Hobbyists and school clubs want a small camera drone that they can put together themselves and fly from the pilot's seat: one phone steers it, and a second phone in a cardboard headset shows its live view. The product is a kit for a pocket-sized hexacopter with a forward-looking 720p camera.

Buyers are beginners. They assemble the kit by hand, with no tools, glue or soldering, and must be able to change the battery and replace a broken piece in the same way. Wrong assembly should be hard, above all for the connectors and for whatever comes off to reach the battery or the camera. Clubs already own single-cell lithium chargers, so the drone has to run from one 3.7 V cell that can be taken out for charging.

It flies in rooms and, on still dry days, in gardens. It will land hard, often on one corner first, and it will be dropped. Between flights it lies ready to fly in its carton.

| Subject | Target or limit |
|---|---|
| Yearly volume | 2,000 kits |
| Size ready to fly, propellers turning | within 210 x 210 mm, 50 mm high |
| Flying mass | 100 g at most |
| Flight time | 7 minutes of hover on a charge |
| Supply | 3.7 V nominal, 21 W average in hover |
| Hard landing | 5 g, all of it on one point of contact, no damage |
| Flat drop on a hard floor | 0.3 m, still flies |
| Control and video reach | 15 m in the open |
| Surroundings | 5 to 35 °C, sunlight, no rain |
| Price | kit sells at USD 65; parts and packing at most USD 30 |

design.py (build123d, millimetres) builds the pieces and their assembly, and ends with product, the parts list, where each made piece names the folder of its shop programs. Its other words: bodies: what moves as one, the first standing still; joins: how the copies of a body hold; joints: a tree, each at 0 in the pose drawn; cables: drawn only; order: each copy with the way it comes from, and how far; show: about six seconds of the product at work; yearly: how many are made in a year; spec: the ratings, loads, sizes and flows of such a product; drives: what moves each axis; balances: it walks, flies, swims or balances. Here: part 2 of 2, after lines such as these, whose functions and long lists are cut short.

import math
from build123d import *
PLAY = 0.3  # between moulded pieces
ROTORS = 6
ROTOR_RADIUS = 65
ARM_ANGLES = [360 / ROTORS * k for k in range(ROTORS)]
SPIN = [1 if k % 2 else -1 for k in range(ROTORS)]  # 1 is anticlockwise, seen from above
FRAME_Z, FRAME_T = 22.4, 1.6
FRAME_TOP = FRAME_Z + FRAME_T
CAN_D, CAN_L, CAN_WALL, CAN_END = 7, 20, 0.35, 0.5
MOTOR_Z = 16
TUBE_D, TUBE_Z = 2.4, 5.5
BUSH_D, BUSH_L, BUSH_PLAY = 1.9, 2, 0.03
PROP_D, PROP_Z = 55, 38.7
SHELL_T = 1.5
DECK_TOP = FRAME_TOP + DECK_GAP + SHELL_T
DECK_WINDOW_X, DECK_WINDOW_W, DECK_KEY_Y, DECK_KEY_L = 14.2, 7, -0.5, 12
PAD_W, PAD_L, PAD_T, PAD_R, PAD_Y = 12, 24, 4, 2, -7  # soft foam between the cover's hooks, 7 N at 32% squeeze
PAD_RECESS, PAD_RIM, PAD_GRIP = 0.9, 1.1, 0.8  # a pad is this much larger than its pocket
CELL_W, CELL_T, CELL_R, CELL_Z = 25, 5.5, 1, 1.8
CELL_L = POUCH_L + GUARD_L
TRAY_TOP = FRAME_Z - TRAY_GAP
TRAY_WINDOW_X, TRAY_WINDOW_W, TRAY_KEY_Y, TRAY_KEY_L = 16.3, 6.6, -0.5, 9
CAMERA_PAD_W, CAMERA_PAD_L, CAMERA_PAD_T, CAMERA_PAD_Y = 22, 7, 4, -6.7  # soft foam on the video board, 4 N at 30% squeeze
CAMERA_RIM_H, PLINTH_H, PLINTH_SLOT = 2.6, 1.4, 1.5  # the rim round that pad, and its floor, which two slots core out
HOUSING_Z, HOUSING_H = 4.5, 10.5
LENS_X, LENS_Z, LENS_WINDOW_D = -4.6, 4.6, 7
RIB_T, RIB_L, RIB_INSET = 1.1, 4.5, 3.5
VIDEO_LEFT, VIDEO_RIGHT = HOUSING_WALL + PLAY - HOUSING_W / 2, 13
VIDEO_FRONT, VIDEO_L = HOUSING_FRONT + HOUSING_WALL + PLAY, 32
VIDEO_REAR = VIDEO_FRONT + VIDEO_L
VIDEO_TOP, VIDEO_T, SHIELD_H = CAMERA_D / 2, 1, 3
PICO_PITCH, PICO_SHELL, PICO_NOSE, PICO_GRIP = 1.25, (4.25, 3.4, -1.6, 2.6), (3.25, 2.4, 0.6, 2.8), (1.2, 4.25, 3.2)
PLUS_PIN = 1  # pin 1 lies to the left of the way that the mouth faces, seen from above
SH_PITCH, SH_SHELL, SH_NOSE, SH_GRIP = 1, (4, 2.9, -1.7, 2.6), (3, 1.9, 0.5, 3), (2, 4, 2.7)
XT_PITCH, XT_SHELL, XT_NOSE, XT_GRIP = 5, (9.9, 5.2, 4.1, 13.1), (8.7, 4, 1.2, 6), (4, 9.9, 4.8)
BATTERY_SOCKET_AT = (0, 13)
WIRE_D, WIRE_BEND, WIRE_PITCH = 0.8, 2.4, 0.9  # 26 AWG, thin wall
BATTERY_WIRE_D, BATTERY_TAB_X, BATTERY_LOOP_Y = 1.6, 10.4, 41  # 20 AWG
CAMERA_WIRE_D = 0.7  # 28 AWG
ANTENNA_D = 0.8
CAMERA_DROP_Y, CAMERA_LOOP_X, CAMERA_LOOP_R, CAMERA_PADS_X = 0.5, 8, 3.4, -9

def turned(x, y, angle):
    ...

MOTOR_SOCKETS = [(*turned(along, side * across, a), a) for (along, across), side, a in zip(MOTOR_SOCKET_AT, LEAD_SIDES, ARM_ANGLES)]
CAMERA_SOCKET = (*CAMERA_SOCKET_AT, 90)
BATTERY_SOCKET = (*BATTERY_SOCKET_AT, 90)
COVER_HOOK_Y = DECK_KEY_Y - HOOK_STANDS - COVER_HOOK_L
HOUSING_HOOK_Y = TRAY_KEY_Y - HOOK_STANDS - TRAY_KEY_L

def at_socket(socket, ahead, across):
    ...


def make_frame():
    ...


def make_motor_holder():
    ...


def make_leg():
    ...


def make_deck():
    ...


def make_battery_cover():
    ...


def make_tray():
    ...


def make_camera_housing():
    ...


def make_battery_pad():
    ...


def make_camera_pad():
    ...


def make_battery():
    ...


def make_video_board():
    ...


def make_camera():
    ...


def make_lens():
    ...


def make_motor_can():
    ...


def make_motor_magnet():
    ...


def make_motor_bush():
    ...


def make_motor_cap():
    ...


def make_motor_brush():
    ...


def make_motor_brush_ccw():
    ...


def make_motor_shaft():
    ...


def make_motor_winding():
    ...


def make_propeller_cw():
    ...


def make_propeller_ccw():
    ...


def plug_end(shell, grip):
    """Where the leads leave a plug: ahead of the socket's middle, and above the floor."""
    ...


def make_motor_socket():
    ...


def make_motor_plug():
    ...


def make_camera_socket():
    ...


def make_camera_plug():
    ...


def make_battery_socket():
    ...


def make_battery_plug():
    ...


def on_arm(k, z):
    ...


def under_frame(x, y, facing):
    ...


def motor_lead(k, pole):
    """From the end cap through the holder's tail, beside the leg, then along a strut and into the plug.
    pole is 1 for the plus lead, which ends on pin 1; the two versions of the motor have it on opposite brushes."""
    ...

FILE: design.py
def battery_lead(pole):
    """From the protection board, beside the cover's tab, round and down into the plug."""
    top, (ahead, bottom) = DECK_TOP + CELL_Z + CELL_T / 2, plug_end(XT_SHELL, XT_GRIP)
    tab_x, pin_x = pole * BATTERY_TAB_X, pole * XT_PITCH / 2
    return [["airframe", [tab_x, CELL_L / 2, top], [0, 1, 0]],
            ["airframe", [(tab_x + pin_x) / 2, BATTERY_LOOP_Y, (top + bottom) / 2], [-0.55 * pole, 0, -0.85]],
            ["airframe", [pin_x, BATTERY_SOCKET_AT[1] + ahead, bottom], [0, -1, 0]]]


def camera_lead(pole):
    """From its plug down through the tray's window, and to the video board in a loop that lets the tray come off."""
    ahead, z = plug_end(SH_SHELL, SH_GRIP)
    x, y = at_socket(CAMERA_SOCKET, ahead, PLUS_PIN * pole * SH_PITCH / 2)
    level, aside = HOUSING_Z + LENS_Z + VIDEO_TOP + CAMERA_WIRE_D / 2, -PLUS_PIN * pole * WIRE_PITCH / 2
    front, radius = CAMERA_DROP_Y + aside, CAMERA_LOOP_R - aside
    return [["airframe", [x, y, z], [0, 1, 0]],
            ["airframe", [x, front - WIRE_BEND, z], [0, 1, 0]],
            ["airframe", [x, front, z - WIRE_BEND], [0, 0, -1]],
            ["airframe", [x, front, level + WIRE_BEND], [0, 0, -1]],
            ["airframe", [x + WIRE_BEND, front, level], [1, 0, 0]],
            ["airframe", [CAMERA_LOOP_X, front, level], [1, 0, 0]],
            ["airframe", [CAMERA_LOOP_X + radius, front + radius, level], [0, 1, 0]],
            ["airframe", [CAMERA_LOOP_X, front + 2 * radius, level], [-1, 0, 0]],
            ["airframe", [CAMERA_PADS_X, front + 2 * radius, level], [-1, 0, 0]]]


def antenna():
    """The Wi-Fi wire, from the video board's rear edge across the bay behind it."""
    x, z, bend = VIDEO_RIGHT - RIB_L, HOUSING_Z + LENS_Z + VIDEO_TOP - VIDEO_T / 2, 2 * WIRE_BEND
    return [["airframe", [x, VIDEO_REAR, z], [0, 1, 0]],
            ["airframe", [x - bend, VIDEO_REAR + bend, z], [-1, 0, 0]],
            ["airframe", [VIDEO_LEFT + RIB_T, VIDEO_REAR + bend, z], [-1, 0, 0]]]


if __name__ == "__main__":
    holder, leg = make_motor_holder(), make_leg()
    can, magnet, bush, cap = make_motor_can(), make_motor_magnet(), make_motor_bush(), make_motor_cap()
    brush, brush_ccw = make_motor_brush(), make_motor_brush_ccw()
    shaft, winding, prop_cw, prop_ccw = make_motor_shaft(), make_motor_winding(), make_propeller_cw(), make_propeller_ccw()
    motor_socket, motor_plug = make_motor_socket(), make_motor_plug()
    arms = range(ROTORS)
    cw, ccw = ([k for k in arms if SPIN[k] == way] for way in (-1, 1))
    at_camera = Pos(LENS_X, VIDEO_FRONT, HOUSING_Z + LENS_Z)
    assembly = Compound(children=[
        Pos(0, 0, FRAME_Z) * make_frame(),  # Flight board frame-1
        Pos(0, 0, FRAME_TOP) * make_deck(),  # Deck-1
        Pos(0, 0, DECK_TOP) * make_battery_cover(),  # Battery cover-1
        Pos(0, 0, DECK_TOP + CELL_Z) * make_battery(),  # Battery-1
        Pos(0, PAD_Y, DECK_TOP - PAD_RECESS) * make_battery_pad(),  # Battery pad-1
        Pos(0, 0, TRAY_TOP) * make_tray(),  # Tray-1
        Pos(0, CAMERA_PAD_Y, TRAY_TOP - SHELL_T - PLINTH_H - CAMERA_PAD_T) * make_camera_pad(),  # Camera pad-1
        Pos(0, 0, HOUSING_Z) * make_camera_housing(),  # Camera housing-1
        Pos(0, 0, HOUSING_Z + LENS_Z) * make_video_board(),  # Video board-1
        at_camera * make_camera(),  # Camera-1
        at_camera * make_lens(),  # Lens-1
        *[on_arm(k, FRAME_Z) * holder for k in arms],  # Motor holder
        *[on_arm(k, 0) * Rot(90, 0, 0) * leg for k in arms],  # Leg
        *[on_arm(k, MOTOR_Z) * can for k in cw],  # Motor can
        *[on_arm(k, MOTOR_Z + TUBE_Z) * magnet for k in cw],  # Motor magnet
        *[on_arm(k, MOTOR_Z + z) * bush for k in cw for z in (TUBE_Z, CAN_L - BUSH_L)],  # Motor bush
        *[on_arm(k, MOTOR_Z) * cap for k in cw],  # Motor cap
        *[on_arm(k, MOTOR_Z) * Rot(0, 0, turn) * brush for k in cw for turn in (0, 180)],  # Motor brush
        *[on_arm(k, MOTOR_Z) * shaft for k in cw],  # Motor shaft
        *[on_arm(k, MOTOR_Z) * winding for k in cw],  # Motor winding
        *[on_arm(k, MOTOR_Z) * can for k in ccw],  # Motor can CCW
        *[on_arm(k, MOTOR_Z + TUBE_Z) * magnet for k in ccw],  # Motor magnet CCW
        *[on_arm(k, MOTOR_Z + z) * bush for k in ccw for z in (TUBE_Z, CAN_L - BUSH_L)],  # Motor bush CCW
        *[on_arm(k, MOTOR_Z) * cap for k in ccw],  # Motor cap CCW
        *[on_arm(k, MOTOR_Z) * Rot(0, 0, turn) * brush_ccw for k in ccw for turn in (0, 180)],  # Motor brush CCW
        *[on_arm(k, MOTOR_Z) * shaft for k in ccw],  # Motor shaft CCW
        *[on_arm(k, MOTOR_Z) * winding for k in ccw],  # Motor winding CCW
        *[on_arm(k, PROP_Z) * Rot(0, 0, 90) * prop_cw for k in cw],  # Propeller CW
        *[on_arm(k, PROP_Z) * Rot(0, 0, 90) * prop_ccw for k in ccw],  # Propeller CCW
        *[under_frame(*s) * motor_socket for s in MOTOR_SOCKETS],  # Motor socket
        *[under_frame(*s) * motor_plug for s in MOTOR_SOCKETS],  # Motor plug
        under_frame(*CAMERA_SOCKET) * make_camera_socket(),  # Camera socket-1
        under_frame(*CAMERA_SOCKET) * make_camera_plug(),  # Camera plug-1
        under_frame(*BATTERY_SOCKET) * make_battery_socket(),  # Battery socket-1
        under_frame(*BATTERY_SOCKET) * make_battery_plug(),  # Battery plug-1
    ])

GREY = "#b4c0c8 plastic"
MOTORS = {"": "coreless DC motor 720 CW (clockwise, red and blue leads), 3.7 V 1.5 A, 0.8 ohm, 45000 rpm idle",
          " CCW": "coreless DC motor 720 CCW (anticlockwise, white and black leads), 3.7 V 1.5 A, 0.8 ohm, 45000 rpm idle"}
MOTOR_PIECES = {"can": ("steel", 1.4), "magnet": ("blackened steel", 1.1), "bush": ("bronze", 0.03), "cap": ("white plastic", 0.06),
                "brush": ("brass", 0.01), "shaft": ("steel", 0.15), "winding": ("copper", 0.7)}
VIDEO = "Wi-Fi camera module 720p, 3.7 V 1 W"
NUMBERS = range(1, ROTORS + 1)
PROPELLERS = [f"Propeller {'CCW' if way > 0 else 'CW'}-{k // 2 + 1}" for k, way in enumerate(SPIN)]
SOCKETS = [*[f"Motor socket-{n}" for n in NUMBERS], "Camera socket-1", "Battery socket-1"]
UP, DOWN = [0, 0, 1], [0, 0, -1]


def motor(part, n, each=1, which=1):
    """A part of rotor n's motor, which has so many of it."""
    return f"Motor {part}{' CCW' if SPIN[n - 1] > 0 else ''}-{(n - 1) // 2 * each + which}"


def motor_parts(n):
    return [motor(part, n) for part in ("can", "magnet", "cap", "shaft", "winding")] + [motor(part, n, 2, which) for part in ("bush", "brush") for which in (1, 2)]


def rotors_at(*turns):
    return {f"rotor {n}": 360 * t * way for n, t, way in zip(NUMBERS, turns, SPIN)}


product = {
    "name": "VR drone",
    "yearly": 2000,
    "pieces": {
        "Flight board frame": {"folder": "flight_board_frame", "material": "FR4", "finish": GREY},  # a light grey solder mask
        "Deck": {"folder": "deck", "material": "ASA", "finish": GREY},
        "Battery cover": {"folder": "battery_cover", "material": "ASA", "finish": GREY},
        "Tray": {"folder": "tray", "material": "ASA", "finish": GREY},
        "Camera housing": {"folder": "camera_housing", "material": "ASA", "finish": GREY},
        "Motor holder": {"folder": "motor_holder", "material": "PA6", "finish": "#e00808 plastic"},
        "Leg": {"folder": "leg", "material": "PA6", "finish": "#a2a2a2 plastic"},
        "Battery pad": {"folder": "battery_pad", "material": "foam", "finish": "black foam"},
        "Camera pad": {"folder": "camera_pad", "material": "foam", "finish": "black foam"},
        "Battery": {"bought": "lithium polymer pack 3.7 V 800 mAh 25C, cell 552565 with 20 A protection board and thermistor (cuts off under 3.0 V and over 60 C)", "finish": "#05055e plastic", "grams": 19},
        "Video board": {"bought": VIDEO, "finish": GREY, "grams": 4.5},
        "Camera": {"bought": VIDEO, "finish": GREY, "grams": 0.5},
        "Lens": {"bought": VIDEO, "material": "glass", "finish": "black glass", "grams": 0.02},
        **{f"Motor {part}{hand}": {"bought": name, "finish": finish, "grams": grams} for hand, name in MOTORS.items() for part, (finish, grams) in MOTOR_PIECES.items()},
        "Propeller CW": {"bought": "propeller 55 mm, clockwise, for a 1 mm shaft", "material": "ABS", "finish": "#484848 plastic", "grams": 0.3},
        "Propeller CCW": {"bought": "propeller 55 mm, anticlockwise, for a 1 mm shaft", "material": "ABS", "finish": "#484848 plastic", "grams": 0.3},
        "Motor socket": {"bought": "socket Molex PicoBlade 53261-0271, 2 pins at 1.25 mm, 2.5 A with 26 AWG", "material": "PA6", "finish": "white plastic", "grams": 0.1},
        "Motor plug": {"bought": "plug Molex PicoBlade 51021-0200, 2 pins at 1.25 mm, 2.5 A with 26 AWG", "material": "PA6", "finish": "white plastic", "grams": 0.04},
        "Camera socket": {"bought": "socket JST SH SM02B-SRSS-TB, 2 pins at 1 mm, 1 A", "material": "PA6", "finish": "white plastic", "grams": 0.06},
        "Camera plug": {"bought": "plug JST SH SHR-02V-S-B, 2 pins at 1 mm, 1 A", "material": "PA6", "finish": "white plastic", "grams": 0.04},
        "Battery socket": {"bought": "socket AMASS XT30PW-M, 2 pins, 15 A", "material": "PA6", "finish": "yellow plastic", "grams": 1},
        "Battery plug": {"bought": "plug AMASS XT30U-F, 2 pins, 15 A", "material": "PA6", "finish": "yellow plastic", "grams": 0.8},
    },
    "bodies": {"airframe": ["Flight board frame-1"], **{f"rotor {n}": [motor("shaft", n), motor("winding", n), prop] for n, prop in zip(NUMBERS, PROPELLERS)}},
    "joins": [
        ["Tray-1", "Deck-1", "snap"],
        ["Battery cover-1", "Deck-1", "snap"],  # cover and housing slide into keyholes, past two detents; the cell is shut in between cover and pad
        ["Battery pad-1", "Deck-1", "press"],
        ["Camera housing-1", "Tray-1", "snap"],
        ["Camera pad-1", "Tray-1", "press"],
        ["Video board-1", "Camera housing-1", "snap"],
        *[[socket, "Flight board frame-1", "solder"] for socket in SOCKETS],
        *[[socket.replace("socket", "plug"), socket, "press"] for socket in SOCKETS],  # all plugs hold by their sprung contacts and pull out by hand
        *[[f"Motor holder-{n}", "Flight board frame-1", "press"] for n in NUMBERS],  # each holder sits tight on its fork by its crushed wedges
        *[[f"Leg-{n}", "Flight board frame-1", "snap"] for n in NUMBERS],  # and its leg locks it there
        *[[f"Leg-{n}", f"Motor holder-{n}", "press"] for n in NUMBERS],
        *[[motor("can", n), f"Motor holder-{n}", "press"] for n in NUMBERS],  # the slit sleeve springs on the can
        *[[prop, motor("shaft", n), "press"] for n, prop in zip(NUMBERS, PROPELLERS)],
    ],
    "joints": [{"name": f"rotor {n}", "type": "hinge", "on": "airframe", "moves": f"rotor {n}", "at": [*turned(ROTOR_RADIUS, 0, a), MOTOR_Z + CAN_L], "axis": UP} for n, a in zip(NUMBERS, ARM_ANGLES)],
    # 0.78 mN m an ampere: 1.1 mN m and 30,000 rpm at 1.5 A, 3.5 mN m at stall.
    # A propeller takes 0.7 mN m in hover (25,500 rpm), and 1.0 at full throttle (31,000 rpm), where it lifts 22 g;
    # that is 1.5 times the weight on a full cell, and 1.2 times on a cell of 3.6 V.
    "drives": [{"joint": f"rotor {n}", "by": [motor("can", n), motor("shaft", n)], "rated": 0.0011, "peak": 0.0035, "speed": 30000 * 6} for n in NUMBERS],
    "balances": True,
    # VBAT  3.7 V from the pack, 5.7 A in hover, 9.3 A at full throttle: battery leads, XT30 (J8), 15 A fuse F1, the inner planes, which end inside the hub
    # Pack: its protection board opens at 20 A, under 3.0 V and, by its thermistor, over 60 C
    # +3V0  30 mA from U4, behind the 0.5 A fuse F2: controller U1, gyroscope and accelerometer U2 (I2C), Bluetooth module U3 (UART; under the corner between arms 6 and 1), LED D7
    # Motors 1 to 6: 1.5 A each from VBAT, switched by the MOSFETs Q1 to Q6 with flyback diodes D1 to D6; 26 AWG leads to J1 to J6 (PicoBlade, 2.5 A on two pins)
    # Pin 1 is plus on all six: motors 1, 3 and 5 are the clockwise version, motors 2, 4 and 6 the anticlockwise one
    # A blocked motor takes 4.6 A at 3.7 V, and 5.25 A at most on a full cell of 4.2 V, until its own resettable fuse (F3 to F8: holds 1.75 A, trips at 3.5 A) opens, within some seconds
    # Camera: 0.3 A from VBAT; 28 AWG leads to J7 (JST SH, 1 A), which is of another series than the motors' sockets
    # Stop: pull-downs hold the gates off until U1 drives them, and pulling the XT30 cuts everything
    # Arming and the cut-off on a lost link or a low cell are left to the firmware, which is loaded through TP1 to TP6 and is no part of this design
    "cables": [
        *[{"d": WIRE_D, "finish": f"{colour} plastic", "through": motor_lead(k, pole)} for k, way in enumerate(SPIN) for pole, colour in zip((1, -1), ("white", "black") if way > 0 else ("red", "blue"))],
        *[{"d": BATTERY_WIRE_D, "finish": f"{colour} rubber", "through": battery_lead(pole)} for pole, colour in ((1, "red"), (-1, "black"))],
        *[{"d": CAMERA_WIRE_D, "finish": f"{colour} plastic", "through": camera_lead(pole)} for pole, colour in ((1, "red"), (-1, "black"))],
        {"d": ANTENNA_D, "finish": "grey plastic", "through": antenna()},
    ],
    "order": [
        {"put": ["Flight board frame-1"]},
        {"put": SOCKETS, "from": DOWN, "travel": 10},
        # Each motor goes into its holder plug first, and its leads are laid into the tail through the open slot, before the leg closes that slot
        *[{"group": f"pod {n}", "steps": [{"put": [f"Motor holder-{n}"]}, {"put": motor_parts(n), "from": UP, "travel": 25}]} for n in NUMBERS],
        *[{"put": [f"@pod {n}"], "from": [*turned(1, 0, a), 0], "travel": 25} for n, a in zip(NUMBERS, ARM_ANGLES)],
        {"put": [f"Leg-{n}" for n in NUMBERS], "from": DOWN, "travel": 20},
        {"put": ["Deck-1"], "from": UP, "travel": 20},
        # The camera's plug goes up through the tray's window as the tray goes on the housing
        {"group": "tray", "steps": [{"put": ["Tray-1"]}, {"put": ["Camera pad-1"], "from": DOWN, "travel": 10}]},
        {"group": "camera", "steps": [{"put": ["Camera housing-1"]}, {"put": ["Video board-1", "Camera-1", "Lens-1"], "from": UP, "travel": 20},
                                      {"put": ["@tray"], "path": [[0, HOUSING_HOOK_Y - TRAY_KEY_Y - PLAY, 0], [0, 0, 20]]}]},
        *[{"put": [f"Motor plug-{n}"], "path": [[*turned(PICO_NOSE[3] + 1, 0, a), 0], [0, 0, -15]]} for n, a in zip(NUMBERS, ARM_ANGLES)],
        {"put": ["Camera plug-1"], "path": [[0, SH_NOSE[3] + 1, 0], [0, 0, -15]]},
        {"put": ["@camera"], "from": DOWN, "travel": 20},
        {"put": ["Battery pad-1"], "from": UP, "travel": 10},
        {"group": "pack", "steps": [{"put": ["Battery cover-1"]}, {"put": ["Battery-1"], "from": DOWN, "travel": 15}]},
        {"put": ["@pack"], "path": [[0, DECK_KEY_Y + PLAY - COVER_HOOK_Y, 0], [0, 0, 20]]},
        {"put": PROPELLERS, "from": UP, "travel": 10},
        {"put": ["Battery plug-1"], "from": [0, 1, 0], "travel": 15},
    ],
    "show": [
        {"move": rotors_at(1, 1, 1, 1, 1, 1), "seconds": 1},
        {"move": rotors_at(6, 6, 6, 6, 6, 6), "seconds": 2, "steady": True},
        {"move": rotors_at(10, 11, 11, 10, 9, 9), "seconds": 1.5, "steady": True},
        {"move": rotors_at(15, 14, 16, 13, 14, 12), "seconds": 1.5, "steady": True},
    ],
    "spec": {
        "grams": 85,
        "volts": 3.7, "watts": 21, "run_hours": 7 / 60,
        "loads": [{"on": "Battery cover-1", "newtons": 4.3, "way": DOWN},  # a landing at 5 g
                  *[{"on": motor("can", n), "newtons": 0.25, "way": UP} for n in NUMBERS]],  # full thrust
    },
}
